**Background**

Builders of robots and machine tools want an AC servo motor with encoder that drives one axis directly and runs from the drives and cables they already own. Our works makes electric motors. Its largest press for sheet is 63 tonnes, and skilled winders are the bottleneck.

**Goals**

- 6.6 N m at 3,000 rpm (2,070 W), cooled by still air only; 26 N m peak.
- 10,000 hours without regreasing at 3,000 rpm, with 700 N across the middle of the shaft end and 200 N along it.
- The encoder must survive shocks along the shaft. Its plug must be able to point at least 150° either way.
- Works cost no more than 550 euros at 3,000 motors a year. Shorter and longer motors will follow on the same frame.

**Constraints**

- Mounting: 115 mm square flange, spigot 95 j6 and 3 mm high, four 9 mm holes on a 130 mm circle.
- Shaft end: 19 k6 × 40 mm, plain, with an M6 centre hole.
- Size: at most 460 mm behind the mounting face, 135 mm wide, and 125 mm above the shaft axis with the power plug fitted. Mass at most 14 kg.
- Drive: 300 V link, 11 A continuous, 55 A pulses. It supplies 15 V and expects three rotor-position signals and a three-phase speed voltage of 3 V per 1,000 rpm between phases.
- Controller: 5 V incremental signals, 2,500 lines a turn, with index.
- Connectors: size 22 threaded power receptacle with eight pins, to MIL-DTL-5015; two 12-pin M23 signal receptacles.
- Surroundings: −20 to 40 °C, coolant splash, IP65.
- The winding must report overheating to the drive. The motor need not hold a load with the power off.

**Design reasoning**

**What 11 A has to do**

The drive fixes the motor constant: 6.6 N m from 11 A is 0.6 N m/A. The peak of 26 N m then needs 43 A, and the drive's 55 A leaves about a quarter for saturation in the iron. At 3,000 rpm (314 rad/s) the same constant gives 0.6 × 314 = 188 V, well inside the 300 V link.

The 115 mm flange limits the diameter, so I take a stator of 100 mm with a 62 mm bore and find the torque in length. With 60 turns a phase, two phases carrying current and 0.7 T in the gap, 240 conductors × 0.7 T × 0.128 m × 0.031 m gives 0.67 N m/A. Staggering the magnets costs some of that and leaves about 0.6. The stack is 130 mm long.

Ferrite magnets are the cheap choice, but they give at most about 0.4 T. Each phase has 60 turns of about 0.39 m in 1.57 mm² of copper, or 0.36 Ω hot, so two phases at 11 A lose 87 W. Ferrite needs 1.75 times the turns in the same slots, hence three times the resistance and some 270 W. Still air cannot carry that away. I pay for samarium-cobalt and save elsewhere.

**Few coils, and little cogging**

Winders are scarce, so I use 18 slots and nine full-pitch coils in one layer, where a two-layer winding would need eighteen. The price is strong cogging, because there is only one slot per pole and phase. I split the magnets into four rings of six, each turned 5° from the next. The four rings divide one 20° slot pitch evenly and largely cancel the cogging.

Ribs on the rotor sheets set the magnets' angles. The four angles are ±2.5° and ±7.5°, so two kinds of sheet, each also used turned over, cover them all. Cost decides where these sheets come from: the 62 mm slug from the stator's bore holds a 55 mm rotor sheet, so the rotor uses steel already paid for. All sheets are 0.5 mm M400-50A. A stator sheet has about 1.25 m of cut edge, and 1,250 × 0.5 × 350 MPa is 22 tonnes, within the 63 tonne press.

The magnets are glued and wrapped in glass tape. That leaves 0.57 mm of running clearance. Aluminium plates close the ends and give metal to drill for balance.

**Holding the stator while the body gets hot**

A die-cast body would need draft: 1° over 205 mm is 3.6 mm a side, and every motor length would need its own die. An extruded 6063-T6 profile has no draft and is simply sawn longer or shorter.

The stack is 0.2 mm larger than the 100 mm bore and goes in with the body at 180 °C. Aluminium outgrows steel by 0.00114 mm/K on this diameter, so at 140 °C 0.06 mm of grip is left. The cold grip presses at an estimated 15 MPa, so the 6 mm wall carries 15 × 50 / 6 = 125 MPa. At −20 °C that rises to about 150, against a yield of 170. This is why the wall has no hollow chambers. A 4 mm pin only guides the stack on its way in.

**Bearings**

The side load acts 20 mm ahead of the mounting face. The bearings' middles are at 19.5 and 212 mm behind it, so the front one carries 700 × 232 / 192.5 = 844 N. A 20 mm bearing would leave only half a millimetre of shoulder behind the 19 mm shaft end, so I use a 6205 with a 25 mm bore. With 200 N of thrust and 85 N from the preload spring, its equivalent load is about 1.0 kN. Against a rating of 14 kN that gives 14³ = 2,740 million turns, or 15,000 hours.

The front bearing takes thrust both ways: a ring nut clamps its outer ring, and a shoulder and circlip hold the inner. Over 100 K the body grows some 0.2 mm more than the shaft, so the rear 6203 floats against a wave spring. An O-ring in its seat stops it creeping.

The C45 shaft is ground, and needs hardening under the seal. At the 19 mm root it sees 14 N m of bending (21 MPa) and 26 N m of torsion (19 MPa). Even tripled for notches, these combine to about 120 MPa, of some 200 that C45 endures.

**Speed, commutation and position**

The speed generator sits right behind the rear bearing. Its six-pole ring magnet turns in a small slotted stator with 63 turns a phase: 252 conductors × 0.38 T × 15 mm × 1.16 for overhang × 1.83 m/s gives 3.0 V at 1,000 rpm. Three Hall latches on a round board will read the same magnet; they aren't in the model yet. The stator's carrier is turned until commutation is right, then held by three claws.

The encoder is a bought 58 mm unit, since developing our own would not pay at 3,000 a year. Bolted straight to the housing, it would take every blow along the shaft on its disc. I hold its adapter between two rubber rings, each squeezed from 2 to 1.6 mm. Two dowels centre it and stop it turning while it slides, and a bellows coupling joins the shafts. The cover turns on the adapter 165° either way up to a stop pin, and three set screws lock it.

**Getting the cables out under 125 mm**

An upright power receptacle needs its 11 mm rear barrel, 3 mm flange and a plug of about 60 mm above a body 57.5 mm high, or 132 mm in all. I lay it parallel to the shaft in a box on top, facing the shaft end, which reaches 113 mm. The leads rise from the rear winding head through a grommet. A 140 °C switch sits on each phase, the three wired in series. The earth lead ends on its own screw on a bare milled seat under the box. The signal harnesses stay inside; the encoder's has a loop so that the cover can turn and come off.

**Castings and turned rings**

The flange, rear shield, tacho housing, adapter, encoder cover and power box are die-cast in A380, with 1° of draft on most faces and mostly 0.6 mm of stock where they are machined. They serve every motor length, which spreads the dies' cost. The collar, clamp ring and cover ring are plain rings turned from tube and need no dies.

**Building and servicing it**

The wound stator is shrunk into the body. The rotor is joined to the flange with its front bearing and enters from the front, then the rear shield closes over the rear bearing. Tacho, housing and collar follow. The coupling is clamped on the shaft in the open. Its rear hub is tightened through a plugged hole in the adapter once the encoder is in.

For service, that screw and the six clamp-ring screws release the encoder, mount and cover as one unit, without disturbing commutation.

**Check against the brief**

- Continuous torque: missed by estimate in 40 °C air if the motor has only its own surface to cool it. About 0.11 m² at 10 W/m²K sheds 1.1 W/K. The winding's 87 W and some 50 W of iron loss (3.2 kg at about 16 W/kg) mean 125 K above the air, and the 140 °C switches would open. As drawn, the rating can hold only if the machine takes heat through the flange, which is to be tested. For still air alone the body's profile must get cooling ribs, for which the 135 mm width leaves 10 mm a side: 137 W over 100 K asks for at least 0.14 m², and more for the drop between winding and surface. Their size has to be worked out and proved in a heat run, they must stay clear of the rating plate, which seals the guide pin's hole, and they add mass and cost. Current falls short too: iron loss drags with 50 W / 314 rad/s = 0.16 N m, so 11 A leave about 6.4 N m at the shaft. The coils need at least 21 turns instead of 20, with their heat and their fit in the slots worked out again.
- Peak of 26 N m: to be tested, as it depends on saturation.
- Speed: met on voltage, 188 V of 300.
- Bearing life: met by calculation, 15,000 hours; the grease is to be tested.
- Size: met, with 414 mm behind the face, 122 mm wide and 113 mm high as drawn, also with a straight power plug of about 41 mm on its axis at 92.5 mm; the ribs may take the width to 135 mm. Mass: open until the ribs are sized; an estimated 12.7 kg as drawn leaves them 1.3 kg.
- Flange, shaft end and connectors: met as given.
- Speed voltage: 3.0 V by calculation, but the 0.38 T is an estimate, so it has to be measured. Position signals: open until the Hall latches are drawn. 2,500 lines: met. Overheating signal: met.
- Plug direction: met, 165° either way.
- Shocks: to be tested. The dowels have only 0.6 mm of free depth, so a hard forward blow will bottom them. Their holes in the adapter must be 8 mm deep instead of 6, as 2.6 mm of free depth is more than the 1.6 mm rubber gap can ever close. Whether the coupling's bellows bear the longer travel is still to be checked.
- −20 °C: to be tested. The plain body wall sees about 150 of 170 MPa, so the tolerances of bore and stack, not yet set, may add only 0.02 mm of grip, and the guide pin's hole raises the stress locally past yield. By Neuber's rule the hole's edge stretches (3 × 150)² / (70,000 × 170) = 1.7%, where 6063-T6 bears about 8%, so the pin can stay if heating and cooling start no crack there. IP65: to be tested.
- Other lengths: met; body, stack, winding and shaft change, the castings stay.
- Cost: not costed, so parts, dies and hours must be added up against the 550 euros before release. The shared slug, nine coils, sawn profile and bought encoder serve it; the magnets work against it.
- There is no brake, as the brief allows, so the shaft is free without current.

The model below still has the body without ribs, the 6 mm dowel holes and 20 turns a coil, and lacks the Hall latches. All four hold up its release.

design.py (build123d, millimetres) builds the pieces and their assembly, and ends with product, the parts list, where each made piece names the folder of its shop programs. Its other words: bodies: what moves as one, the first standing still; joins: how the copies of a body hold; joints: a tree, each at 0 in the pose drawn; cables: drawn only; order: each copy with the way it comes from, and how far; show: about six seconds of the product at work; stands: false if it is held, hung or bolted down; mounted: what a wall, door or bench holds; yearly: how many are made in a year; spec: the ratings, loads, sizes and flows of such a product; drives: what moves each axis. Part 1 of 3:

FILE: design.py
"""Brushless AC servo motor, frame 115, 6.6 N m at 3000 rpm, with tachogenerator and an incremental encoder on a damped mount.

Round pieces have the motor's axis as their Z, pointing to the rear. Their X points up, so angles count from the top toward the rating plate.
Sections are lists of (diameter, z) or (diameter, z, corner radius). Names that end in _AT are stations behind the flange face.
"""

from collections import namedtuple
from functools import cache
from math import cos, radians, sin, tan

from build123d import *


# Shop sizes
STOCK = 0.6  # on the machined faces of die castings
DRAFT = 1
LEAD_IN = 0.5
PILOT_PLAY, TURN_PLAY = 0.04, 0.1
GLUE_PLAY = 0.06
SLIDE_PLAY = 0.02
DOWEL_PRESS = 0.02
PRESS, HUB_PRESS = 0.04, 0.02
SHRINK = 0.2  # the aluminium body gains 0.00114 a kelvin on the stack: 0.06 of grip is left at 140 C, good for over 1000 N m
GRIP = 0.03  # of plugs, contacts and inserts in plastics
JOURNAL_OVER = 0.006  # k5
SEAT_OVER = 0.012  # H7
CORD, GROOVE_W, GROOVE_DEPTH = 1.5, 2, 1.15  # housing O-rings
GASKET_T, GASKET_GAP = 1, 0.8
Thread = namedtuple("Thread", "d pitch core clear head_d key")
M2_5, M3, M4 = Thread(2.5, 0.45, 2.05, 2.9, 4.5, 2), Thread(3, 0.5, 2.5, 3.4, 5.5, 2.5), Thread(4, 0.7, 3.3, 4.5, 7, 3)
M6 = Thread(6, 1, 5, 6.6, 10, 5)
Bearing = namedtuple("Bearing", "bore outer width split")
FRONT_BEARING, REAR_BEARING = Bearing(25, 52, 15, 33.6), Bearing(17, 40, 12, 24.4)  # 6205 and 6203
Clip = namedtuple("Clip", "groove_d groove_w t rim")
FRONT_CLIP, REAR_CLIP = Clip(23.9, 1.3, 1.2, 3), Clip(16.2, 1.1, 1, 2.3)  # DIN 471
CORE_CLIP, HUB_CLIP = Clip(26.6, 1.6, 1.5, 3.2), Clip(14.3, 1.1, 1, 2.2)  # DIN 471

FRAME, FLANGE_T, FLANGE_CORNER = 115, 10, 15
SPIGOT_D, SPIGOT_H = 95, 3
BOLT_CIRCLE, BOLT_HOLE = 130, 9
RECESS_D, RECESS_DEPTH = 85, 8
HUB_D, HUB_FACE = 48, 2.5
FLANGE_RIBS, FLANGE_RIB_T, FLANGE_RIB_TOP = 8, 2.4, 3.5
SEAL_D, SEAL_W = 40, 7
WEB = 4
FRONT_BEARING_AT, FRONT_HUB_D, FRONT_HUB_END = 12, 61, 34
NUT_D, NUT_PITCH, NUT_CORE, NUT_RELIEF_W = 55, 1, 54, 2  # M55 x 1
NUT_T, NUT_BORE, NUT_RECESS_D, NUT_RECESS, NUT_HOLE_D, NUT_HOLE_R = 6.5, 34, 46, 1, 4, 20.5
REGISTER_L, REGISTER_GROOVE = 7, 2.5
FLANGE_POCKET_DEPTH = 6
TIE_X, TIE_Y, TIE_SINK_D, TIE_SINK = 33, 51, 8.5, 4.5
TIE_SCREW_L, TIE_THREAD, TIE_DRILL = 16, 12.5, 15

# Body
BODY_AT, BODY_L = FLANGE_T, 205
CORE_D, PAD_W, PAD_ROOT_R = 112, 74, 3
FLUTES, FLUTE_W, FLUTE_DEPTH = (27.8, 33.3), 3.4, 2.5
STATOR_BORE, REAR_BORE, DRAWN_BORE = 100, 98, 95
LEAD_HOLE_D, LEAD_HOLE_X, EARTH_X = 13, 5.5, -8.5  # from the middle of the power box
BOX_SEAT_W, BOX_SEAT_DEPTH, BOX_SEAL_D = 41.6, 0.5, 35  # milled, and masked from the paint, for the earth lug and the power box
PLATE_L, PLATE_W, PLATE_T, PLATE_CORNER, PLATE_AT, PLATE_ANGLE = 76, 42, 0.46, 1.5, 60.5, 90
PLATE_HOLE_PITCH, PLATE_HOLE_D = 69, 2

# Motor and tacho stators: 18 slots, six poles, nine full-pitch coils
SLOTS, POLES, COILS, SHEET_T = 18, 6, 9, 0.5
Stator = namedtuple("Stator", "outer bore root tooth opening tip corner sheets liner wedge cuff head head_d")
MOTOR = Stator(STATOR_BORE + SHRINK, 62, 43.3, 5, 2.4, 1, 2, 260, 0.25, 1, 3, 20, 95)  # shrunk in
TACHO = Stator(60, 35, 25.6, 2.6, 1.5, 0.8, 1.2, 30, 0.15, 0.3, 1, 7, 57)
SLOT_PITCH, COIL_PITCH, POLE_PITCH = 360 / SLOTS, 360 / COILS, 360 / POLES
STACK_AT, STACK_L = 42, MOTOR.sheets * SHEET_T
Guide = namedtuple("Guide", "d length tip_r play z")  # a pin that is fitted first, and clocks a stack by its notch as it goes in
STATOR_PIN, TACHO_PIN = Guide(4, 8, 48.7, 0.2, STACK_AT + 4), Guide(2, 6, 29, 0.05, 18)
GUIDE_ANGLE = 4.5 * SLOT_PITCH  # behind a tooth, where the yoke carries least flux
DROP_START, DROP_END = 32, 53  # the angles between which a coil's head comes down behind its neighbour
PAPER_T, TAPE_T, LACE_ARC = 0.3, 0.4, 4
COIL_END_ANGLE = 47  # where a coil's wire leaves its head
WEDGE_W, WEDGE_L = 5.6, STACK_L + 4
SWITCH_SIZE, SWITCH_R, SWITCH_COILS = (6, 9, 3), 40.5, (2, 4, 6)  # a thermal switch on each phase

# Rotor
ROTOR_D, CORE_SEAT_D = 53, 28
LIGHTENING_D, LIGHTENING_R = 6.5, 19.5
KEYWAY_W, KEYWAY_DEPTH, TONGUE_W, TONGUE_H = 4.763, 2, 4.65, 1.5
MAGNET_T, MAGNET_L, MAGNET_ARC, MAGNET_RINGS, MAGNET_STAGGER = 3.5, 32, 50, 4, 5
POLE_RIB_W, POLE_RIB_H = 4.4, 1
WRAP_T, END_PLATE_D, END_PLATE_T = 0.4, 60, 4
SHIM_D, SHIM_T = 40, 1  # DIN 988, picked from 0.1 to 2 to suit the stack

# Rear shield
SHIELD_AT, SHIELD_PLATE_T, SHIELD_L = BODY_AT + BODY_L, 7, 37
SCOOP_D = 11.113  # the scoops over the screw heads are cut with a stock end mill
BOSS_R, BOSS_D, BOSS_ANGLE = 51.5, 10.5, 22.5
TACHO_SOCKET_ANGLE, TACHO_SOCKET_Z, TACHO_PAD_R = -22.5, 20.5, 56.5
SHIELD_BORE = 103
REAR_HUB_D, REAR_HUB_FACE, REAR_HUB_END, REAR_LIP_D = 48, -12, 8.5, 33
REAR_BEARING_AT, SPRING_ROOM = SHIELD_AT - 9, 2.5
WAVE_D, WAVE_T, WAVE_H = (33, 39.5), 0.46, 3.1
CREEP_GROOVE = REAR_BEARING_AT + (REAR_BEARING.width - GROOVE_W) / 2 - SHIELD_AT  # its O-ring keeps the floating ring from creeping
SPRING_FLOOR = REAR_BEARING_AT + REAR_BEARING.width + SPRING_ROOM - SHIELD_AT
TACHO_SEAT_D, TACHO_SEAT_Z, TACHO_SEAT_DEPTH = 66, 24, 3.5
CLAW_R, CLAW_ANGLE, CLAW_BOSS_D, CLAW_SCREW_L, CLAW_THREAD, CLAW_DRILL = 41, 67.5, 8, 10, 7.5, 9.5
DOWEL_R, DOWEL_ANGLE, DOWEL_D, DOWEL_L, DOWEL_BOSS_D, DOWEL_DEPTH = 50.5, 90, 3, 10, 8, 6
BOSS_SCREW_L, BOSS_THREAD, BOSS_DRILL = 25, 11.5, 14
BOSS_CORE_R, BOSS_CORE_D, BOSS_CORE_L, BOSS_LEAD_L = 52.8, 5.2, 20, 8.5

# Tachogenerator
CARRIER_AT, CARRIER_L, CARRIER_D, CARRIER_BORE = SHIELD_AT + TACHO_SEAT_Z, 32, 70, 58
CARRIER_RIM_D, CARRIER_RIM_T, CARRIER_PILOT_L, TACHO_STACK_Z = 75.4, 2.5, 3, 6
CLAW_D, CLAW_T, CLAW_HEEL_D, CLAW_BITE = 10, 2.5, 6, 0.15  # the heel is short by the bite, so the lip seats first
TACHO_HUB_AT, TACHO_HUB_L, TACHO_HUB_D, TACHO_HUB_BORE = CARRIER_AT + 4, 25.5, 26, 15
TACHO_HUB_RIM_D, TACHO_HUB_RIM_T, TACHO_MAGNET_D, TACHO_MAGNET_L = 31, 3, 33.4, 24
HUB_KEY_W, HUB_KEY_L, HUB_KEY_DEPTH, HUB_KEYWAY_R = 5, 16, 3, 9.8  # DIN 6885
DIFFUSER_T, DIFFUSER_ARC = 0.3, 359
BOARD_AT, BOARD_D, BOARD_HOLE_D, BOARD_T = CARRIER_AT + CARRIER_L, 72, 18, 1.6
BOARD_SCREW_R, BOARD_SCREW_ANGLE, BOARD_SCREW_HOLE, BOARD_SCREW_L, BOARD_THREAD, BOARD_DRILL = 32.5, 37.5, 2.7, 6, 5.5, 7
HALL_R, HALL_ANGLES = 16, [5.5 * SLOT_PITCH + k * COIL_PITCH for k in range(3)]  # on tooth centres: 30 electrical degrees from each phase's zero, 120 apart
HEADER_R, HEADER_PINS, HEADER_PITCH, HEADER_SIZE = 21.5, 9, 2, (4.5, 19.9, 6)  # JST PH
TACHO_LEAD_R, TACHO_LEAD_ANGLES = 27, {"W": -55, "U": 10, "V": 50, "STAR": -73}

# Tacho housing
SEAM_T, SEAM_GAP, SEAM_D = 1.5, 1.15, 108.6  # the gasket and its recess; outside it the housing stands metal on metal
HOUSING_AT, HOUSING_D, HOUSING_L = SHIELD_AT + SHIELD_L, 110.6, 46
BOSS_L, CHANNEL_W = 15.5, 7.8
HOUSING_PILOT_D, HOUSING_END, HOUSING_HOLE_D, HOUSING_WALL = 90, 51, 40, 3.5
COLLAR_SCREW_R, COLLAR_SCREW_L, COLLAR_BOSS_L = 33, 10, 10

# Damped encoder mount
COLLAR_D, COLLAR_T, COLLAR_EDGE = 122, 9, 0.8
COLLAR_RECESS, COLLAR_BORE, RING_PILOT_D, RING_PILOT_L = 4.8, 56, 106, 1.2
COLLAR_AT = HOUSING_AT + HOUSING_END - COLLAR_RECESS
RING_AT, RING_D, RING_T = COLLAR_AT + COLLAR_T, 120, 8
RING_BORE, RING_LIP_D = 103, 93.5
RING_SCREWS, RING_SCREW_R, RING_SCREW_L, RING_SINK_D, RING_SINK, RING_THREAD, RING_DRILL = 6, 56, 10, 6, 3.2, 6, 7
DAMPER_T, DAMPER_GAP, DAMPER_SKIRT, DAMPER_BORE = 2, 1.6, 1.1, 96  # the bore leaves the rubber room to bulge
ADAPTER_AT, ADAPTER_D, ADAPTER_L = RING_AT - RING_PILOT_L + DAMPER_GAP, 92, 37
NOTCH_W, NOTCH_L, NOTCH_R, NOTCH_ANGLE = 8, 16, 43.4, 45
ADAPTER_RIM_D, ADAPTER_RIM_T, ADAPTER_BORE, ADAPTER_HOLE_D = 100, 3, 83, 24
MOUNT_DOWEL_R, MOUNT_DOWEL_ANGLES, MOUNT_RIB_D = 42, (90, 260), 7  # centre and clock the adapter, which slides on them between its rubber rings
NOSE_D, NOSE_BORE, NOSE_L, NOSE_TRACK_W, NOSE_TRACK_DEPTH, NOSE_GROOVE = 64, 59, 12, 4, 0.5, 8.3
COVER_RING_AT, COVER_RING_T = ADAPTER_AT + ADAPTER_L, 6.5
GRUB_Z, GRUB_ANGLE, GRUB_L = 3, 15, 10
STOP_R, STOP_ANGLE, STOP_SWING, STOP_PIN_L, STOP_GROOVE_W, STOP_GROOVE_DEPTH = 36.5, 45, 165, 8, 4.763, 1.8  # ends the cover's turn either way

# Encoder: 58 synchro flange, pilot 50, three M4 on 42
ENCODER_AT, ENCODER_D, ENCODER_L = COVER_RING_AT, 58, 37
ENCODER_PILOT_D, ENCODER_PILOT_L, ENCODER_SEAT_DEPTH, ENCODER_PCD, ENCODER_SCREW_L = 50, 4, 3, 42, 10
ENCODER_SHAFT_D, ENCODER_SHAFT_L, ENCODER_THREAD, ENCODER_OUTLET_R, ENCODER_PLUG_SIZE = 6, 10, 8, 14, (5, 12, 6)
COUPLING_AT, COUPLING_D, COUPLING_L, COUPLING_HUB_L = 316, 19, 25, 7
COUPLING_SLIT, COUPLING_SCREW_Y, COUPLING_SCREW_SEAT, COUPLING_SCREW_L = 1, -6.3, 2.5, 8
PLUG_Z, PLUG_L = COUPLING_AT + COUPLING_L - COUPLING_HUB_L / 2 - ADAPTER_AT, 6  # in line with the screw of the encoder's hub

# Encoder cover
COVER_AT, COVER_RIM_D, COVER_RIM_T, COVER_L = COVER_RING_AT + COVER_RING_T, 91, 6.5, 63
CUP_ROOT_D, CUP_END_D, CUP_CORNER = 68.6, 66, 3
COVER_RIBS, COVER_RIB_T, COVER_RIB_R = 12, 2.4, 44.5
ENCODER_SOCKET_ANGLE, ENCODER_SOCKET_Z, ENCODER_PAD_R = 30, 43.5, 33.2
GUSSET_Y, GUSSET_END = 5, 29
CUP_WALL, COVER_BORE_L = 2.8, 6
COVER_SCREW_R, COVER_SCREW_ANGLE, COVER_SCREW_L = 40, 75, 12

# Shaft: end 19 k6 x 40 to IEC 60072, centre hole DIN 332 DR M6
SHAFT_D, SHAFT_L, CENTRE_SINK_D = 19, 40, 9.6
CENTRE_THREAD, CENTRE_DRILL = 16, 21
SHAFT_COLLAR_D, SHAFT_NECK_D, SHAFT_RELIEF_D, SHAFT_TAIL_D, SHAFT_TIP_D, SHAFT_TIP_L = 31, 22, 16.8, 12, 8, 12
SEAL_LEAD_D, SEAL_LEAD_ANGLE = 22.5, 25  # lead-in for the seal's lip, DIN 3760
SHAFT_END = COUPLING_AT + COUPLING_HUB_L
CORE_SEAT_AT, CORE_SEAT_END = STACK_AT - END_PLATE_T, STACK_AT + STACK_L + END_PLATE_T + 5

# Signal receptacles: M23 x 1, 12 pins, holes on a 19.8 square
M23_FLANGE, M23_FLANGE_T, M23_PITCH, M23_SCREW_L, M23_PAD_W = 25, 2.5, 19.8, 8, 27
M23_THREAD_D, M23_NECK_D, M23_NECK_L, M23_H, M23_BORE, M23_INSERT_Z = 23, 21.5, 14.5, 24, 20, 14
M23_BEAD_D, M23_BEAD_Z, M23_BEAD_L = 22.6, 8.5, 2.5
M23_PIN_D, M23_PIN_TIP, M23_PIN_RINGS = 1, 21.5, ((6.3, 9), (2.4, 3))
M23_TAIL_D, M23_TAIL_L, M23_HOLE_D, M23_HOLE_DEPTH = 17.6, 3, 18, 9
M23_THREAD, M23_DRILL, M23_RIB_DEPTH, M23_RIB_W = 5.4, 6.2, 7.7, 5.5

# Power receptacle: MIL-DTL-5015 shell 22 with insert 22-23, thread 1 3/8-18 UNEF, holes on a 31.75 square
POWER_FLANGE, POWER_FLANGE_T, POWER_PITCH, POWER_SCREW_L = 41, 3, 31.75, 10
POWER_D, POWER_BORE, POWER_H, POWER_INSERT_Z = 34.9, 31.6, 22, 5
POWER_NECK_D, POWER_NECK_L = 33.6, 6
POWER_PIN_D, POWER_PIN_R, POWER_PIN_TIP = 2.4, 8.5, 16
POWER_TAIL_D, POWER_TAIL_L, POWER_HOLE_D, POWER_HOLE_DEPTH = 31.75, 11.4, 32, 11.5  # the standard's rear barrel, and its bore
CRIMP_POCKET_D, CRIMP_POCKET_L = 3, 3  # the contacts end inside the insert

# Power box, built upright with X along the motor
BOX_AT, FOOT, FOOT_T, FOOT_PITCH, BOX_CORNER, FOOT_SCREW_L = 189.5, 41, 7, 31, 4, 12
BOX_L, BOX_W, BOX_H, BOX_EDGE = 36, 39, 55, 2.5
BOX_FACE_X, BOX_FACE_T, BOX_AXIS_Z = -28, 6.5, 35.5
KEY_ROOM_R, KEY_ROOM_H, BARREL_D = 3.7, 32, 36.4
BOX_WALL, ROOM_CUT, THROAT_LOBE_R = 3, 20, 4
FOOT_THREAD, FOOT_DRILL, FACE_THREAD, FACE_DRILL = 6.2, 7.5, 7.2, 8.5
EARTH_SCREW_L, LUG_T, LUG_L, LUG_REACH, LUG_ANGLE, GROMMET_BORE, GROMMET_L = 8, 0.8, 8, 7.5, -75, 10.5, 8.2

AXIS_HEIGHT = COLLAR_D / 2
BOX_BASE = AXIS_HEIGHT + FRAME / 2 - BOX_SEAT_DEPTH


def polar(r, angle):
    return r * cos(radians(angle)), r * sin(radians(angle))


def ring_of(r, count, start=0):
    return [polar(r, start + 360 * k / count) for k in range(count)]


def square_of(pitch):
    return [(sx * pitch / 2, sy * pitch / 2) for sx, sy in ((1, 1), (-1, 1), (-1, -1), (1, -1))]


def slope(height, angle=DRAFT):
    return height * tan(radians(angle))


BOLT_PLACES = ring_of(BOLT_CIRCLE / 2, 4, 45)
TIE_PLACES = [(TIE_X, TIE_Y), (-TIE_X, TIE_Y), (-TIE_X, -TIE_Y), (TIE_X, -TIE_Y)]
NUT_HOLE_PLACES = ring_of(NUT_HOLE_R, 2)
BOSS_PLACES = ring_of(BOSS_R, 4, BOSS_ANGLE)
BOSS_CORE_PLACES = ring_of(BOSS_CORE_R, 4, BOSS_ANGLE)
DOWEL_PLACES = ring_of(DOWEL_R, 2, DOWEL_ANGLE)
CLAW_PLACES = ring_of(CLAW_R, 3, CLAW_ANGLE)
BOARD_SCREW_PLACES = ring_of(BOARD_SCREW_R, 3, BOARD_SCREW_ANGLE)
COLLAR_SCREW_PLACES = ring_of(COLLAR_SCREW_R, 4, BOSS_ANGLE)
RING_SCREW_PLACES = ring_of(RING_SCREW_R, RING_SCREWS, 30)
MOUNT_DOWEL_PLACES = [polar(MOUNT_DOWEL_R, angle) for angle in MOUNT_DOWEL_ANGLES]
ENCODER_SCREW_PLACES = ring_of(ENCODER_PCD / 2, 3)
COVER_SCREW_PLACES = ring_of(COVER_SCREW_R, 3, COVER_SCREW_ANGLE)
GRUB_ANGLES = [GRUB_ANGLE + 120 * k for k in range(3)]
M23_PIN_PLACES = [place for r, count in M23_PIN_RINGS for place in ring_of(r, count)]
POWER_PIN_PLACES = [(0, 0), *ring_of(POWER_PIN_R, 7)]
SWITCH_ANGLES = [(k + 0.5) * COIL_PITCH for k in SWITCH_COILS]


# Sketches that several pieces use


def outline(corners, plane=Plane.XY):
    """A closed outline through (x, y) or (x, y, corner radius)."""
    with BuildSketch(plane) as sketch:
        with BuildLine():
            Polyline(*[corner[:2] for corner in corners], close=True)
        make_face()
        for x, y, *radius in corners:
            if radius:
                fillet(sketch.vertices().sort_by_distance((x, y, 0))[0], radius[0])
    return sketch.sketch


def half_section(section):
    return outline([(d / 2, *rest) for d, *rest in section], Plane.XZ)


def cut_outside(contour):
    """What a turning tool takes away outside a contour."""
    return half_section([*contour, (2 * FRAME, contour[-1][1]), (2 * FRAME, contour[0][1])])


def cut_inside(contour):
    """What a boring bar takes away inside a contour."""
    return half_section([*contour, (0, contour[-1][1]), (0, contour[0][1])])


def band(inner_d, outer_d, z0, z1):
    return half_section([(inner_d, z0), (outer_d, z0), (outer_d, z1), (inner_d, z1)])


def o_ring_groove(d, z):
    return band(d - 2 * GROOVE_DEPTH, d + 1, z, z + GROOVE_W)


def radial(r, angle, z):
    """The plane that looks outward at that radius and angle; its X runs along the axis."""
    return Plane((*polar(r, angle), z), x_dir=(0, 0, 1), z_dir=(*polar(1, angle), 0))


def blind_hole(thread, thread_depth, drill_depth):
    """Section of a tapped hole that goes down from z = 0."""
    return cut_inside([(thread.d, 0), (thread.d, -thread_depth), (thread.core, -thread_depth), (thread.core, -drill_depth)])


@cache
def tapped(thread, thread_depth, drill_depth):
    with BuildPart() as hole:
        revolve(blind_hole(thread, thread_depth, drill_depth), Axis.Z)
    return hole.part


def drafted_pin(d, z0, z1, angle=DRAFT):
    """A boss or core pin of diameter d at z0 that narrows toward z1."""
    with BuildPart() as pin:
        revolve(cut_inside([(d, z0), (d - 2 * slope(abs(z1 - z0), angle), z1)]), Axis.Z)
    return pin.part


def level_edges(part, z):
    return [e for e in part.edges() if all(abs(e.position_at(t).Z - z) < 0.01 for t in (0, 0.5, 1))]


def step_up(d, z, edge=LEAD_IN):
    """A shoulder's chamfered edge, where the diameter d begins at z and goes on toward the rear."""
    return [(d - 2 * edge, z), (d, z + edge)]


def step_down(d, z, edge=LEAD_IN):
    return [(d, z - edge), (d - 2 * edge, z)]


def register(d, root, way):
    """Contour of a shield's register, from its tip to the joint face."""
    tip = root + way * REGISTER_L
    return [(d - PILOT_PLAY - 2 * LEAD_IN, tip), (d - PILOT_PLAY, tip - way * LEAD_IN), (d - PILOT_PLAY, root)]


# Flange

SPIGOT_CONTOUR = [(SPIGOT_D - 2 * LEAD_IN, -SPIGOT_H), (SPIGOT_D, LEAD_IN - SPIGOT_H), (SPIGOT_D, 0)]
SEAL_SEAT = [(SEAL_D + 2 * LEAD_IN, HUB_FACE), (SEAL_D, HUB_FACE + LEAD_IN), (SEAL_D, HUB_FACE + SEAL_W), (SEAL_D - 2, HUB_FACE + SEAL_W), (SEAL_D - 2, FRONT_BEARING_AT)]
FRONT_SEAT_D = FRONT_BEARING.outer + SEAT_OVER
NUT_AT = FRONT_BEARING_AT + FRONT_BEARING.width
NUT_RELIEF_AT, NUT_RELIEF_D = NUT_AT - 0.5, NUT_D + 0.2  # the seat is short, so that the nut bears on the ring
FRONT_SEAT = [(NUT_D + 2 * LEAD_IN, FRONT_HUB_END), (NUT_CORE, FRONT_HUB_END - 2 * LEAD_IN), (NUT_CORE, NUT_RELIEF_AT), (FRONT_SEAT_D + 2 * LEAD_IN, NUT_RELIEF_AT),
              (FRONT_SEAT_D, NUT_RELIEF_AT - LEAD_IN), (FRONT_SEAT_D, FRONT_BEARING_AT)]
FRONT_REGISTER = register(STATOR_BORE, FLANGE_T, 1)


def flange_pockets():
    """The core-out in the rear face: a ring round the register that widens under the four pads of the body."""
    with BuildSketch(Plane.XY.offset(FLANGE_T + STOCK)) as pockets:
        Rectangle(FRAME - 5.5, PAD_W - 2)
        Rectangle(2 * TIE_X - 14, FRAME - 5.5)
        Circle(CORE_D / 2 - 1.4)
        fillet([v for v in pockets.vertices() if abs(v.Y) > 1], 1.5)
        Circle(STATOR_BORE / 2 + STOCK + 0.2, mode=Mode.SUBTRACT)
    return pockets.sketch


@cache
def flange_casting():
    back, floor, tip = FLANGE_T + STOCK, RECESS_DEPTH + WEB, FLANGE_T + REGISTER_L + STOCK
    seat, skirt = FRONT_BEARING.outer - 2 * STOCK, STATOR_BORE + 2 * STOCK
    with BuildPart() as casting:
        with BuildSketch(Plane.XY.offset(back)):
            RectangleRounded(FRAME, FRAME, FLANGE_CORNER)
        extrude(amount=-back - STOCK, taper=DRAFT)
        Hole(SPIGOT_D / 2 - 1)
        revolve(half_section([
            (SEAL_D - 2 * STOCK, HUB_FACE - STOCK), (HUB_D - 1, HUB_FACE - STOCK), (HUB_D, RECESS_DEPTH, 1.5), (RECESS_D - 1.2, RECESS_DEPTH, 2),
            (RECESS_D, -SPIGOT_H - STOCK), (SPIGOT_D + 2 * STOCK, -SPIGOT_H - STOCK), (SPIGOT_D + 2 * STOCK + 0.4, -STOCK, 0.8),
            (skirt + 0.4, -STOCK), (skirt + 0.4, back),
            (skirt, tip), (STATOR_BORE - 7, tip), (STATOR_BORE - 8, floor, 1.5), (FRONT_HUB_D + 1, floor, 1.5), (FRONT_HUB_D, FRONT_HUB_END + STOCK),
            (NUT_CORE - STOCK, FRONT_HUB_END + STOCK), (NUT_CORE - 2 * STOCK, NUT_AT + 1), (seat, NUT_AT), (seat - 1, FRONT_BEARING_AT + STOCK, 0.8),
            (SEAL_D - 3.2, FRONT_BEARING_AT + STOCK), (SEAL_D - 3.6, HUB_FACE + SEAL_W)]), Axis.Z)
        with BuildSketch(Plane.XY.offset(RECESS_DEPTH + 1)):
            with PolarLocations((HUB_D + RECESS_D) / 4, FLANGE_RIBS):
                Rectangle((RECESS_D - HUB_D) / 2 + 3, FLANGE_RIB_T + 1)
        extrude(amount=FLANGE_RIB_TOP - RECESS_DEPTH - 1, taper=5)
        for z in (FLANGE_RIB_TOP, RECESS_DEPTH):
            fillet([e for e in level_edges(casting, z) if e.geom_type != GeomType.CIRCLE and e.length > 10], 0.8)
        extrude(flange_pockets(), -FLANGE_POCKET_DEPTH, taper=3, mode=Mode.SUBTRACT)
        fillet(level_edges(casting, back - FLANGE_POCKET_DEPTH), 0.8)
        with Locations(*BOLT_PLACES):
            add(drafted_pin(BOLT_HOLE - 1, back, -STOCK, 2), mode=Mode.SUBTRACT)
        with Locations(*TIE_PLACES):
            add(drafted_pin(TIE_SINK_D - 1, -STOCK, TIE_SINK - STOCK, 3), mode=Mode.SUBTRACT)
            add(drafted_pin(M4.clear - 0.6, back, 0, 2), mode=Mode.SUBTRACT)
    return casting.part


def make_flange():
    with BuildPart() as flange:
        add(flange_casting())
        revolve(cut_outside([(RECESS_D - 2, -SPIGOT_H - 1), (RECESS_D - 2, -SPIGOT_H), *SPIGOT_CONTOUR]), Axis.Z, mode=Mode.SUBTRACT)
        revolve(cut_outside([(STATOR_BORE - 10, FLANGE_T + REGISTER_L + 1), (STATOR_BORE - 10, FLANGE_T + REGISTER_L), *FRONT_REGISTER]), Axis.Z, mode=Mode.SUBTRACT)
        revolve(o_ring_groove(STATOR_BORE, FLANGE_T + REGISTER_GROOVE), Axis.Z, mode=Mode.SUBTRACT)
        revolve(cut_inside([(HUB_D + 2, 0), (HUB_D + 2, HUB_FACE), *SEAL_SEAT]), Axis.Z, mode=Mode.SUBTRACT)
        revolve(cut_inside([(FRONT_HUB_D + 2, FRONT_HUB_END + 1), (FRONT_HUB_D + 2, FRONT_HUB_END), *FRONT_SEAT]), Axis.Z, mode=Mode.SUBTRACT)
        revolve(band(0, NUT_RELIEF_D, NUT_RELIEF_AT, NUT_RELIEF_AT + NUT_RELIEF_W), Axis.Z, mode=Mode.SUBTRACT)
        revolve(band(0, NUT_D, NUT_AT, FRONT_HUB_END), Axis.Z, mode=Mode.SUBTRACT)  # thread for the bearing nut
        with Locations(Plane.XY.reverse()):
            with Locations(*BOLT_PLACES):
                Hole(BOLT_HOLE / 2)
            with Locations(*TIE_PLACES):
                CounterBoreHole(M4.clear / 2, TIE_SINK_D / 2, TIE_SINK)
    return flange.part


NUT_OUTSIDE = [*step_up(NUT_D, 0, 0.7), *step_down(NUT_D, NUT_T, 0.7)]
NUT_INSIDE = [(NUT_RECESS_D, 0), (NUT_RECESS_D, NUT_RECESS), (NUT_BORE, NUT_RECESS), (NUT_BORE, NUT_T)]


def make_bearing_nut():
    """Clamps the front bearing's outer ring against its shoulder; a face pin spanner drives it."""
    with BuildPart() as nut:
        add(make_turned(NUT_OUTSIDE, NUT_INSIDE))
        with Locations(*NUT_HOLE_PLACES):
            Hole(NUT_HOLE_D / 2)
    return nut.part


# Body

STATOR_SEAT_L = STACK_AT + STACK_L - BODY_AT
BOX_Z = BOX_AT - BODY_AT
BOX_SEAT = radial(FRAME / 2 - BOX_SEAT_DEPTH, 0, BOX_Z)
BOX_SEAL_R = (BOX_SEAL_D + CORD) / 2


def body_section():
    """The extruded profile: a round core with four fluted pads. The wall is solid all round, as it carries the shrink fit."""
    with BuildSketch() as section:
        Circle(CORE_D / 2)
        Rectangle(FRAME, PAD_W)
        Rectangle(PAD_W, FRAME)
        fillet([v for v in section.vertices() if Vector(v).length < CORE_D / 2 + 0.1], PAD_ROOT_R)
        with PolarLocations(FRAME / 2, 4):
            with Locations(*[(0, side * y) for y in FLUTES for side in (1, -1)]):
                RectangleRounded(2 * FLUTE_DEPTH, FLUTE_W, 0.8, mode=Mode.SUBTRACT)
        fillet([v for v in section.vertices() if max(abs(v.X), abs(v.Y)) > FRAME / 2 - 0.01], 0.5)
        Circle(DRAWN_BORE / 2, mode=Mode.SUBTRACT)
    return section.sketch


def make_body():
    with BuildPart() as body:
        extrude(body_section(), BODY_L, dir=(0, 0, 1))
        revolve(cut_inside([(STATOR_BORE + 2 * LEAD_IN, 0), (STATOR_BORE, LEAD_IN), (STATOR_BORE, STATOR_SEAT_L), (REAR_BORE, STATOR_SEAT_L),
                            (REAR_BORE, BODY_L - LEAD_IN), (REAR_BORE + 2 * LEAD_IN, BODY_L)]), Axis.Z, mode=Mode.SUBTRACT)
        with Locations(Plane.XY.reverse(), Plane.XY.offset(BODY_L)):
            with Locations(*TIE_PLACES):
                add(tapped(M4, TIE_THREAD, TIE_DRILL), mode=Mode.SUBTRACT)
        with BuildSketch(BOX_SEAT):
            RectangleRounded(BOX_SEAT_W, BOX_SEAT_W, BOX_CORNER)
        extrude(amount=BOX_SEAT_DEPTH, mode=Mode.SUBTRACT)
        with BuildSketch(BOX_SEAT):
            Circle(BOX_SEAL_R + GROOVE_W / 2)
            Circle(BOX_SEAL_R - GROOVE_W / 2, mode=Mode.SUBTRACT)
        extrude(amount=-GROOVE_DEPTH, mode=Mode.SUBTRACT)
        with Locations(BOX_SEAT):
            with Locations(*square_of(FOOT_PITCH)):
                add(tapped(M3, FOOT_THREAD, FOOT_DRILL), mode=Mode.SUBTRACT)
            with Locations((LEAD_HOLE_X, 0)):
                Hole(LEAD_HOLE_D / 2, 15)
            with Locations((EARTH_X, 0)):
                Hole(M4.d / 2, 15)
        with Locations(radial(FRAME / 2, GUIDE_ANGLE, STATOR_PIN.z - BODY_AT)):
            Hole((STATOR_PIN.d - DOWEL_PRESS) / 2, 15)  # for the stator's pin; the rating plate seals it
    return body.part


def make_rating_plate():
    with BuildPart() as plate:
        with BuildSketch():
            RectangleRounded(PLATE_L, PLATE_W, PLATE_CORNER)
            with GridLocations(PLATE_HOLE_PITCH, 0, 2, 1):
                Circle(PLATE_HOLE_D / 2, mode=Mode.SUBTRACT)
        extrude(amount=PLATE_T)
    return plate.part


# Stators


def slot_side(s, x, inset=0):
    """Half the width of a slot at x, between teeth of even width."""
    half_pitch = radians(180 / SLOTS)
    return x * tan(half_pitch) - (s.tooth / 2 + inset) / cos(half_pitch)


def slot_room(s, start, inset=0):
    root = s.root - inset
    return [(start, -slot_side(s, start, inset)), (root, -slot_side(s, root, inset), s.corner - inset),
            (root, slot_side(s, root, inset), s.corner - inset), (start, slot_side(s, start, inset))]


def slot_corners(s):
    neck, mouth = s.bore / 2 + s.tip, s.bore / 2 - 1
    first, *root, last = slot_room(s, neck)
    return [(mouth, -s.opening / 2), (neck, -s.opening / 2), (*first, 0.3), *root, (*last, 0.3), (neck, s.opening / 2), (mouth, s.opening / 2)]


def guide_notch(s, pin):
    floor = pin.tip_r - 0.1
    with BuildSketch() as notch:
        with PolarLocations(floor, 1, GUIDE_ANGLE):
            RectangleRounded(s.outer / 2 + 0.7 - floor, pin.d + pin.play, 0.3, align=(Align.MIN, Align.CENTER))
    return notch.sketch


def make_sheet(s, pin):
    with BuildPart() as sheet:
        with BuildSketch():
            Circle(s.outer / 2)
            Circle(s.bore / 2, mode=Mode.SUBTRACT)
            slot = outline(slot_corners(s))
            with PolarLocations(0, SLOTS):
                add(slot, mode=Mode.SUBTRACT)
            add(guide_notch(s, pin), mode=Mode.SUBTRACT)
        extrude(amount=SHEET_T)
    return sheet.part


def make_stator_sheet():
    return make_sheet(MOTOR, STATOR_PIN)


def make_tacho_sheet():
    return make_sheet(TACHO, TACHO_PIN)


def arc_band(inner, outer, start, end):
    with BuildSketch() as sector:
        with BuildLine():
            CenterArc((0, 0), inner, start, end - start)
            CenterArc((0, 0), outer, start, end - start)
            Line(polar(inner, start), polar(outer, start))
            Line(polar(inner, end), polar(outer, end))
        make_face()
    return sector.sketch


def head_radii(s):
    """Where the wire begins and ends in a slot, and the ring behind the slots in which the heads come down."""
    return s.bore / 2 + s.tip + s.wedge + s.liner, s.root - s.liner, s.root + 0.5, s.head_d / 2


def head_levels(s):
    """From the middle of the stack: a head's underside, the underside of its bow, and its top."""
    face = s.sheets * SHEET_T / 2
    return face + s.cuff + 0.3, face + 0.45 * s.head, face + s.head


def make_coil(s):
    """One coil of the basket winding, about the middle of the stack. Its head crosses over one neighbour and comes down behind the next."""
    (near, far, inner, outer), (low, high, top) = head_radii(s), head_levels(s)
    side, under = outline(slot_room(s, near, s.liner)), high - PAPER_T
    with BuildSketch(Plane.XY.offset(high)) as bow:
        with BuildLine():
            ThreePointArc((near, 0), polar(near + 0.25 * (inner - near), 19), polar(inner, DROP_START))
            ThreePointArc(polar(inner, DROP_START), polar(inner, COIL_PITCH), polar(inner, DROP_END))
            Line(polar(inner, DROP_END), polar(outer, DROP_END))
            ThreePointArc(polar(outer, DROP_END), polar(outer, COIL_PITCH), polar(outer, 26))
            Line(polar(outer, 26), polar(far, 14))
            ThreePointArc(polar(far, 14), polar(far, 7), (far, 0))
            Line((far, 0), (near, 0))
        make_face()
        add(side)
    with BuildPart() as coil:
        extrude(side, top, dir=(0, 0, 1))
        extrude(side.rotate(Axis.Z, POLE_PITCH), under, dir=(0, 0, 1))
        extrude(bow.sketch, top - high, dir=(0, 0, 1))
        extrude(Pos(Z=low) * arc_band(inner, outer, DROP_START, DROP_END), top - low, dir=(0, 0, 1))
        extrude(Pos(Z=low) * arc_band(inner, outer, DROP_END, POLE_PITCH + 5), under - low, dir=(0, 0, 1))
        extrude(Pos(Z=low) * arc_band(far - s.corner, inner, POLE_PITCH - 5, POLE_PITCH + 5), under - low, dir=(0, 0, 1))
        mirror(about=Plane.XY)
    return coil.part


def make_rear_phase_paper():
    """Lies wherever a coil's head meets the next, which is of another phase: round its slot leg, and under its bow."""
    (near, _, inner, outer), (low, high, top) = head_radii(MOTOR), head_levels(MOTOR)
    with BuildPart() as paper:
        extrude(Pos(Z=low) * arc_band(inner - PAPER_T, inner, DROP_START + 0.5, DROP_END + 1.5), top - low, dir=(0, 0, 1))
        extrude(Pos(Z=high - PAPER_T) * arc_band(near, outer, DROP_END + 0.2, POLE_PITCH + 9), PAPER_T, dir=(0, 0, 1))
    return paper.part


def make_front_phase_paper():
    with BuildPart() as paper:
        add(mirror(make_rear_phase_paper(), about=Plane.XY, mode=Mode.PRIVATE))
    return paper.part


def make_head_tape():
    """A bandage between a head and the body, and a lacing turn round each crossing."""
    (near, _, inner, outer), (low, high, top) = head_radii(MOTOR), head_levels(MOTOR)
    bundle = lambda t: outline([(near - t, top + t), (near - t, high - t), (inner - PAPER_T - t, low - t), (outer + t, low - t), (outer + t, top + t)], Plane.XZ)
    with BuildPart() as lace:
        revolve(bundle(TAPE_T) - bundle(0), Axis.Z, LACE_ARC)
    with BuildPart() as tape:
        revolve(band(2 * outer, 2 * (outer + TAPE_T), low - MOTOR.cuff, top + TAPE_T), Axis.Z)
        with PolarLocations(0, COILS, (COIL_PITCH - LACE_ARC) / 2):
            add(lace.part)
    return tape.part


def make_slot_liner(s):
    """Its edges are folded over the wire and lapped, which shuts the slot; drawn closed"""
    near = head_radii(s)[0]
    with BuildPart() as liner:
        with BuildSketch():
            add(outline(slot_room(s, near - s.liner)))
            add(outline(slot_room(s, near, s.liner)), mode=Mode.SUBTRACT)
        extrude(amount=s.sheets * SHEET_T / 2 + s.cuff, both=True)
    return liner.part


def make_slot_wedge():
    with BuildPart() as wedge:
        Box(MOTOR.wedge, WEDGE_W, WEDGE_L)
    return wedge.part


def make_thermal_switch():
    with BuildPart() as switch:
        with BuildSketch():
            RectangleRounded(*SWITCH_SIZE[:2], 1.5)
        extrude(amount=SWITCH_SIZE[2])
    return switch.part


# Rotor


def shaft_contour(stock=0):
    """From the shaft end to the tip at the rear; stock is left on the diameters that are ground."""
    end, front, rear = (d + JOURNAL_OVER + 2 * stock for d in (SHAFT_D, FRONT_BEARING.bore, REAR_BEARING.bore))
    core, hub = CORE_SEAT_D + PRESS + 2 * stock, TACHO_HUB_BORE + HUB_PRESS + 2 * stock
    tip, hub_end, tail_end = SHAFT_TIP_D - SLIDE_PLAY, TACHO_HUB_AT + TACHO_HUB_L + 3.5, SHAFT_END - SHAFT_TIP_L
    journal_end = REAR_BEARING_AT + REAR_BEARING.width + 3
    cone = slope((front - SEAL_LEAD_D) / 2, 90 - SEAL_LEAD_ANGLE)
    return [*step_up(end, -SHAFT_L, 1), (end, 0), (SEAL_LEAD_D, 0), (front, cone), (front, NUT_AT), *step_up(SHAFT_COLLAR_D, NUT_AT, 0.3),
            *step_down(SHAFT_COLLAR_D, CORE_SEAT_AT, 0.3), (core, CORE_SEAT_AT), *step_down(core, CORE_SEAT_END, 1), (SHAFT_NECK_D, CORE_SEAT_END),
            *step_down(SHAFT_NECK_D, REAR_BEARING_AT, 0.3), (rear, REAR_BEARING_AT), (rear, journal_end), (SHAFT_RELIEF_D, journal_end + 1),
            *step_down(SHAFT_RELIEF_D, TACHO_HUB_AT, 0.2), (hub, TACHO_HUB_AT), *step_down(hub, hub_end), (SHAFT_TAIL_D, hub_end),
            *step_down(SHAFT_TAIL_D, tail_end), (tip, tail_end), *step_down(tip, SHAFT_END)]


FRONT_CLIP_AT, REAR_CLIP_AT = FRONT_BEARING_AT - FRONT_CLIP.groove_w, REAR_BEARING_AT + REAR_BEARING.width
CORE_CLIP_AT, HUB_CLIP_AT = STACK_AT + STACK_L + END_PLATE_T + SHIM_T, TACHO_HUB_AT + TACHO_HUB_L
REAR_GROOVES = [(HUB_CLIP, HUB_CLIP_AT), (REAR_CLIP, REAR_CLIP_AT), (CORE_CLIP, CORE_CLIP_AT)]
KEYWAY_AT, HUB_KEY_AT = CORE_SEAT_AT + 0.5, TACHO_HUB_AT + TACHO_HUB_L / 2
HUB_KEY_SEAT = radial(TACHO_HUB_BORE / 2 - HUB_KEY_DEPTH, 180, HUB_KEY_AT)
TIP_CENTRE_D = 3


def make_shaft():
    with BuildPart() as shaft:
        revolve(cut_inside(shaft_contour()), Axis.Z)
        revolve(band(FRONT_CLIP.groove_d, SHAFT_COLLAR_D, FRONT_CLIP_AT, FRONT_BEARING_AT), Axis.Z, mode=Mode.SUBTRACT)
        for clip, z in REAR_GROOVES:
            revolve(band(clip.groove_d, SHAFT_COLLAR_D, z, z + clip.groove_w), Axis.Z, mode=Mode.SUBTRACT)
        with Locations(Plane.XY.offset(-SHAFT_L).reverse()):
            add(tapped(M6, CENTRE_THREAD, CENTRE_DRILL), mode=Mode.SUBTRACT)
            CounterSinkHole(M6.core / 2, CENTRE_SINK_D / 2, 10, 60)
        revolve(half_section([(0, SHAFT_END), (TIP_CENTRE_D, SHAFT_END), (0, SHAFT_END - slope(TIP_CENTRE_D / 2, 60))]), Axis.Z, mode=Mode.SUBTRACT)
        with BuildSketch(radial(CORE_SEAT_D / 2 - KEYWAY_DEPTH, 180, KEYWAY_AT)):
            SlotOverall(CORE_SEAT_END + KEYWAY_W - KEYWAY_AT, KEYWAY_W, align=(Align.MIN, Align.CENTER))
        extrude(amount=KEYWAY_DEPTH + 1, mode=Mode.SUBTRACT)
        with BuildSketch(HUB_KEY_SEAT):
            SlotOverall(HUB_KEY_L, HUB_KEY_W)
        extrude(amount=HUB_KEY_W, mode=Mode.SUBTRACT)
    return shaft.part


RING_SHEETS = MOTOR.sheets // MAGNET_RINGS
RING_TURNS = [(ring - (MAGNET_RINGS - 1) / 2) * MAGNET_STAGGER for ring in range(MAGNET_RINGS)]
MAGNET_R = (ROTOR_D + GLUE_PLAY) / 2


def make_rotor_sheet(turn=RING_TURNS[-2]):
    """Six ribs set the magnets of one ring at their angle to the tongue. The front half of the stack takes the same sheets turned over."""
    with BuildPart() as sheet:
        with BuildSketch():
            Circle(ROTOR_D / 2)
            with PolarLocations(ROTOR_D / 2, POLES, turn + POLE_PITCH / 2):
                RectangleRounded(2 * POLE_RIB_H, POLE_RIB_W, 0.3)
            Circle(CORE_SEAT_D / 2, mode=Mode.SUBTRACT)
            with Locations((-CORE_SEAT_D / 2, 0)):
                RectangleRounded(2 * TONGUE_H, TONGUE_W, 0.4)
            with PolarLocations(LIGHTENING_R, POLES):
                Circle(LIGHTENING_D / 2, mode=Mode.SUBTRACT)
        extrude(amount=SHEET_T)
    return sheet.part


def make_outer_rotor_sheet():
    return make_rotor_sheet(RING_TURNS[-1])


def make_magnet():
    with BuildPart() as magnet:
        extrude(arc_band(MAGNET_R, MAGNET_R + MAGNET_T, -MAGNET_ARC / 2, MAGNET_ARC / 2), MAGNET_L, dir=(0, 0, 1))
    return magnet.part


def make_tube(inner_d, outer_d, length):
    with BuildPart() as tube:
        revolve(band(inner_d, outer_d, 0, length), Axis.Z)
    return tube.part


def make_rotor_wrap():
    return make_tube(2 * (MAGNET_R + MAGNET_T), 2 * (MAGNET_R + MAGNET_T + WRAP_T), STACK_L)


def bore_contour(d, z0, z1, edge=LEAD_IN):
    return [(d + 2 * edge, z0), (d, z0 + edge), (d, z1 - edge), (d + 2 * edge, z1)]


END_PLATE_OUTSIDE = [*step_up(END_PLATE_D, 0, 0.3), *step_down(END_PLATE_D, END_PLATE_T, 0.3)]
END_PLATE_INSIDE = bore_contour(CORE_SEAT_D, 0, END_PLATE_T, 0.3)


def make_turned(outside, inside):
    with BuildPart() as piece:
        revolve(half_section([*outside, *reversed(inside)]), Axis.Z)
    return piece.part


def make_end_plate():
    return make_turned(END_PLATE_OUTSIDE, END_PLATE_INSIDE)


# Rear shield

REAR_REGISTER = register(REAR_BORE, 0, -1)
REAR_SEAT_D = REAR_BEARING.outer + SEAT_OVER
REAR_SEAT = [(REAR_SEAT_D + 2 * LEAD_IN, REAR_HUB_FACE), (REAR_SEAT_D, REAR_HUB_FACE + LEAD_IN), (REAR_SEAT_D, SPRING_FLOOR)]
TACHO_SEAT = [(TACHO_SEAT_D + 2 * LEAD_IN, TACHO_SEAT_Z), (TACHO_SEAT_D, TACHO_SEAT_Z - LEAD_IN), (TACHO_SEAT_D, TACHO_SEAT_Z - TACHO_SEAT_DEPTH)]
TACHO_LEDGE_D = 2 * CLAW_R + CLAW_BOSS_D
TACHO_PAD = radial(TACHO_PAD_R, TACHO_SOCKET_ANGLE, TACHO_SOCKET_Z)


def socket_pad(r, z0, z1):
    """The cast pad for a signal receptacle, on +X. It stands at r at z1 and grows toward z0 by the draft."""
    grow = slope(z1 - z0)
    with BuildPart() as pad:
        with BuildSketch(Plane.XY.offset(z0)):
            with Locations((r + grow, 0)):
                RectangleRounded(16, M23_PAD_W + 2 * grow, 1.5, align=(Align.MAX, Align.CENTER))
        extrude(amount=z1 - z0, taper=DRAFT)
    return pad.part


def socket_ribs(r, root, tip):
    """Two ribs inside the wall behind a receptacle on +X. They keep its screw holes blind."""
    grow, plane = slope(abs(tip - root), 1.5), Plane.XY.offset(root)
    with BuildPart() as ribs:
        with BuildSketch(plane if tip > root else plane.reverse()):
            with Locations(*[(r - M23_RIB_DEPTH - grow, side * M23_PITCH / 2) for side in (1, -1)]):
                RectangleRounded(2 * M23_RIB_DEPTH, M23_RIB_W + 2 * grow, 1.5, align=(Align.MIN, Align.CENTER))
        extrude(amount=abs(tip - root), taper=1.5)
    return ribs.part

@cache
def shield_casting():
    end, seat, skirt = SHIELD_L + STOCK, REAR_BEARING.outer - 2 * STOCK, REAR_BORE + 2 * STOCK
    tip, nose, ledge = -REGISTER_L - STOCK, REAR_HUB_FACE - STOCK, TACHO_SEAT_Z + STOCK
    with BuildPart() as room:
        revolve(cut_inside([(SHIELD_BORE, end), (SHIELD_BORE - 1.4, WEB, 2), (REAR_HUB_D, WEB), (REAR_HUB_D, -STOCK)]), Axis.Z)
        add(socket_ribs(TACHO_PAD_R, WEB - 1, TACHO_SOCKET_Z + M23_PAD_W / 2), rotation=(0, 0, TACHO_SOCKET_ANGLE), mode=Mode.SUBTRACT)
    with BuildPart() as casting:
        add(drafted_pin(CORE_D, -STOCK, end))
        for size in ((FRAME, PAD_W), (PAD_W, FRAME)):
            with BuildSketch(Plane.XY.offset(-STOCK)):
                RectangleRounded(*size, 1)
            extrude(amount=SHIELD_PLATE_T + STOCK, taper=DRAFT)
        add(socket_pad(TACHO_PAD_R + 0.3, 1, TACHO_SOCKET_Z + M23_PAD_W / 2), rotation=(0, 0, TACHO_SOCKET_ANGLE))
        add(room.part, mode=Mode.SUBTRACT)
        revolve(half_section([(skirt + 0.4, 0), (skirt + 0.4, -STOCK), (skirt, tip), (REAR_BORE - 7, tip), (REAR_BORE - 8, -STOCK, 1.5),
                              (REAR_HUB_D + 1, -STOCK, 1.5), (REAR_HUB_D, nose), (seat, nose), (seat - 1, SPRING_FLOOR - STOCK, 0.8),
                              (REAR_LIP_D, SPRING_FLOOR - STOCK), (REAR_LIP_D + 0.4, REAR_HUB_END), (REAR_HUB_D - 1, REAR_HUB_END, 2), (REAR_HUB_D, WEB, 1.5),
                              (TACHO_SEAT_D - 2 * STOCK - 1, WEB, 1.5), (TACHO_SEAT_D - 2 * STOCK, ledge), (CARRIER_RIM_D - 1.4, ledge),
                              (CARRIER_RIM_D - 0.4, WEB, 1.5), (skirt, WEB)]), Axis.Z)
        with Locations(*BOSS_PLACES):
            add(drafted_pin(BOSS_D + 2 * slope(end - 1, 0.7), 1, end, 0.7))
        with Locations(*DOWEL_PLACES):
            add(drafted_pin(DOWEL_BOSS_D + 2 * slope(end - 1, 0.7), 1, end, 0.7))
        with BuildSketch(Plane.XY.offset(1)):
            with PolarLocations(CLAW_R + CLAW_BOSS_D / 2, 3, CLAW_ANGLE):
                RectangleRounded(CLAW_BOSS_D + 4, CLAW_BOSS_D, CLAW_BOSS_D / 2 - 1, align=(Align.MAX, Align.CENTER))
        extrude(amount=ledge - 1, taper=1.5)
        with Locations(*BOSS_CORE_PLACES):
            add(drafted_pin(BOSS_CORE_D, -STOCK, BOSS_CORE_L, 2), mode=Mode.SUBTRACT)
        with Locations(*BOSS_PLACES):
            add(drafted_pin(M4.core - 0.2, end, end - BOSS_LEAD_L, 2), mode=Mode.SUBTRACT)
        with Locations(*TIE_PLACES):
            add(drafted_pin(M4.clear - 0.6, -STOCK, SHIELD_PLATE_T, 2), mode=Mode.SUBTRACT)
    return casting.part


def make_rear_shield():
    with BuildPart() as shield:
        add(shield_casting())
        revolve(cut_outside([(REAR_BORE - 10, -REGISTER_L - 1), (REAR_BORE - 10, -REGISTER_L), *REAR_REGISTER]), Axis.Z, mode=Mode.SUBTRACT)
        revolve(o_ring_groove(REAR_BORE, -REGISTER_GROOVE - GROOVE_W), Axis.Z, mode=Mode.SUBTRACT)
        revolve(cut_inside([(REAR_HUB_D + 2, REAR_HUB_FACE - 1), (REAR_HUB_D + 2, REAR_HUB_FACE), *REAR_SEAT]), Axis.Z, mode=Mode.SUBTRACT)
        revolve(band(0, REAR_BEARING.outer + 2 * GROOVE_DEPTH, CREEP_GROOVE, CREEP_GROOVE + GROOVE_W), Axis.Z, mode=Mode.SUBTRACT)
        revolve(band(0, 2 * FRAME, SHIELD_L, SHIELD_L + 1), Axis.Z, mode=Mode.SUBTRACT)
        revolve(cut_inside([(TACHO_LEDGE_D, TACHO_SEAT_Z + 1), (TACHO_LEDGE_D, TACHO_SEAT_Z), *TACHO_SEAT]), Axis.Z, mode=Mode.SUBTRACT)
        with Locations(*TIE_PLACES):
            Hole(M4.clear / 2)
            add(drafted_pin(SCOOP_D, SHIELD_PLATE_T, SHIELD_L, 0), mode=Mode.SUBTRACT)
        with Locations(Plane.XY.offset(SHIELD_L)):
            with Locations(*BOSS_PLACES):
                add(tapped(M4, BOSS_THREAD, BOSS_DRILL), mode=Mode.SUBTRACT)
            with Locations(*DOWEL_PLACES):
                Hole((DOWEL_D - DOWEL_PRESS) / 2, DOWEL_DEPTH)
        with Locations(*[(*place, TACHO_SEAT_Z) for place in CLAW_PLACES]):
            add(tapped(M3, CLAW_THREAD, CLAW_DRILL), mode=Mode.SUBTRACT)
        with BuildSketch(TACHO_PAD):
            with Locations((SHIELD_PLATE_T - TACHO_SOCKET_Z, 0)):
                Rectangle(SHIELD_L, 2 * M23_PAD_W, align=(Align.MIN, Align.CENTER))
        extrude(amount=3, mode=Mode.SUBTRACT)
        with Locations(TACHO_PAD):
            Hole(M23_HOLE_D / 2, M23_HOLE_DEPTH)
            with Locations(*square_of(M23_PITCH)):
                add(tapped(M2_5, M23_THREAD, M23_DRILL), mode=Mode.SUBTRACT)
    return shield.part


# Tachogenerator

CARRIER_OUTSIDE = [*step_up(TACHO_SEAT_D - PILOT_PLAY, -CARRIER_PILOT_L), (TACHO_SEAT_D - PILOT_PLAY, 0), (CARRIER_RIM_D, 0), (CARRIER_RIM_D, CARRIER_RIM_T),
                   (CARRIER_D, CARRIER_RIM_T), *step_down(CARRIER_D, CARRIER_L, 0.3)]
CARRIER_INSIDE = [(CARRIER_BORE, -CARRIER_PILOT_L), (CARRIER_BORE, TACHO_STACK_Z), (TACHO.outer + GLUE_PLAY, TACHO_STACK_Z),
                  (TACHO.outer + GLUE_PLAY, CARRIER_L - 0.3), (TACHO.outer + GLUE_PLAY + 0.6, CARRIER_L)]
CLAW_OUTSIDE = [(CLAW_HEEL_D, CLAW_BITE), (CLAW_HEEL_D, CARRIER_RIM_T), (CLAW_D, CARRIER_RIM_T), (CLAW_D, CARRIER_RIM_T + CLAW_T)]
TACHO_HUB_OUTSIDE = [*step_up(TACHO_HUB_RIM_D, 0, 0.3), (TACHO_HUB_RIM_D, TACHO_HUB_RIM_T), (TACHO_HUB_D - GLUE_PLAY, TACHO_HUB_RIM_T),
                     *step_down(TACHO_HUB_D - GLUE_PLAY, TACHO_HUB_L)]
TACHO_HUB_INSIDE = bore_contour(TACHO_HUB_BORE, 0, TACHO_HUB_L, 0.3)
TACHO_PIN_MOUTH = radial(CARRIER_D / 2, GUIDE_ANGLE, TACHO_PIN.z)
DIFFUSER_R = (TACHO_MAGNET_D + GLUE_PLAY) / 2


def make_tacho_carrier():
    with BuildPart() as carrier:
        add(make_turned(CARRIER_OUTSIDE, CARRIER_INSIDE))
        with Locations(*[(*place, CARRIER_L) for place in BOARD_SCREW_PLACES]):
            add(tapped(M2_5, BOARD_THREAD, BOARD_DRILL), mode=Mode.SUBTRACT)
        with Locations(TACHO_PIN_MOUTH):
            Hole((TACHO_PIN.d - DOWEL_PRESS) / 2, TACHO_PIN.length)
    return carrier.part


def make_tacho_claw():
    return make_turned(CLAW_OUTSIDE, [(M3.clear, CLAW_BITE), (M3.clear, CARRIER_RIM_T + CLAW_T)])


def make_tacho_hub():
    with BuildPart() as hub:
        add(make_turned(TACHO_HUB_OUTSIDE, TACHO_HUB_INSIDE))
        Box(HUB_KEYWAY_R, HUB_KEY_W, TACHO_HUB_L, align=(Align.MIN, Align.CENTER, Align.MIN), mode=Mode.SUBTRACT)
    return hub.part


def make_diffuser_ring():
    """A soft-iron band over the magnet that flattens the tacho's voltage."""
    with BuildPart() as ring:
        extrude(arc_band(DIFFUSER_R, DIFFUSER_R + DIFFUSER_T, 0, DIFFUSER_ARC), TACHO_MAGNET_L, dir=(0, 0, 1))
    return ring.part


def make_hall_board():
    with BuildPart() as board:
        with BuildSketch():
            Circle(BOARD_D / 2)
            Circle(BOARD_HOLE_D / 2, mode=Mode.SUBTRACT)
            with Locations(*BOARD_SCREW_PLACES):
                Circle(BOARD_SCREW_HOLE / 2, mode=Mode.SUBTRACT)
        extrude(amount=BOARD_T)
    return board.part


def make_board_header():
    width, length, height = HEADER_SIZE
    with BuildPart() as header:
        Box(width, length, height, align=(Align.CENTER, Align.CENTER, Align.MIN))
        with Locations((0, 0, 1.5)):
            Box(width - 1, length - 1, height, align=(Align.CENTER, Align.CENTER, Align.MIN), mode=Mode.SUBTRACT)
            with Locations((width / 2, 0)):
                Box(2, length - 5, height, align=(Align.CENTER, Align.CENTER, Align.MIN), mode=Mode.SUBTRACT)  # keyway
    return header.part


def make_board_plug():
    width, length, height = HEADER_SIZE
    with BuildPart() as plug:
        with Locations((0, 0, 1.5)):
            Box(width - 1 + GRIP, length - 1, height + 0.5, align=(Align.CENTER, Align.CENTER, Align.MIN))
            with Locations((width / 2 - 0.5, 0)):
                Box(1, length - 5.2, height + 0.5, align=(Align.CENTER, Align.CENTER, Align.MIN))  # key
    return plug.part


# Tacho housing

HOUSING_PILOT = [*step_down(HOUSING_PILOT_D - PILOT_PLAY, HOUSING_END)[::-1], (HOUSING_PILOT_D - PILOT_PLAY, HOUSING_L)]
HOUSING_GROOVE = HOUSING_L + 1.5
SEAM_RECESS = [(SEAM_D, 0), (SEAM_D, SEAM_GAP)]
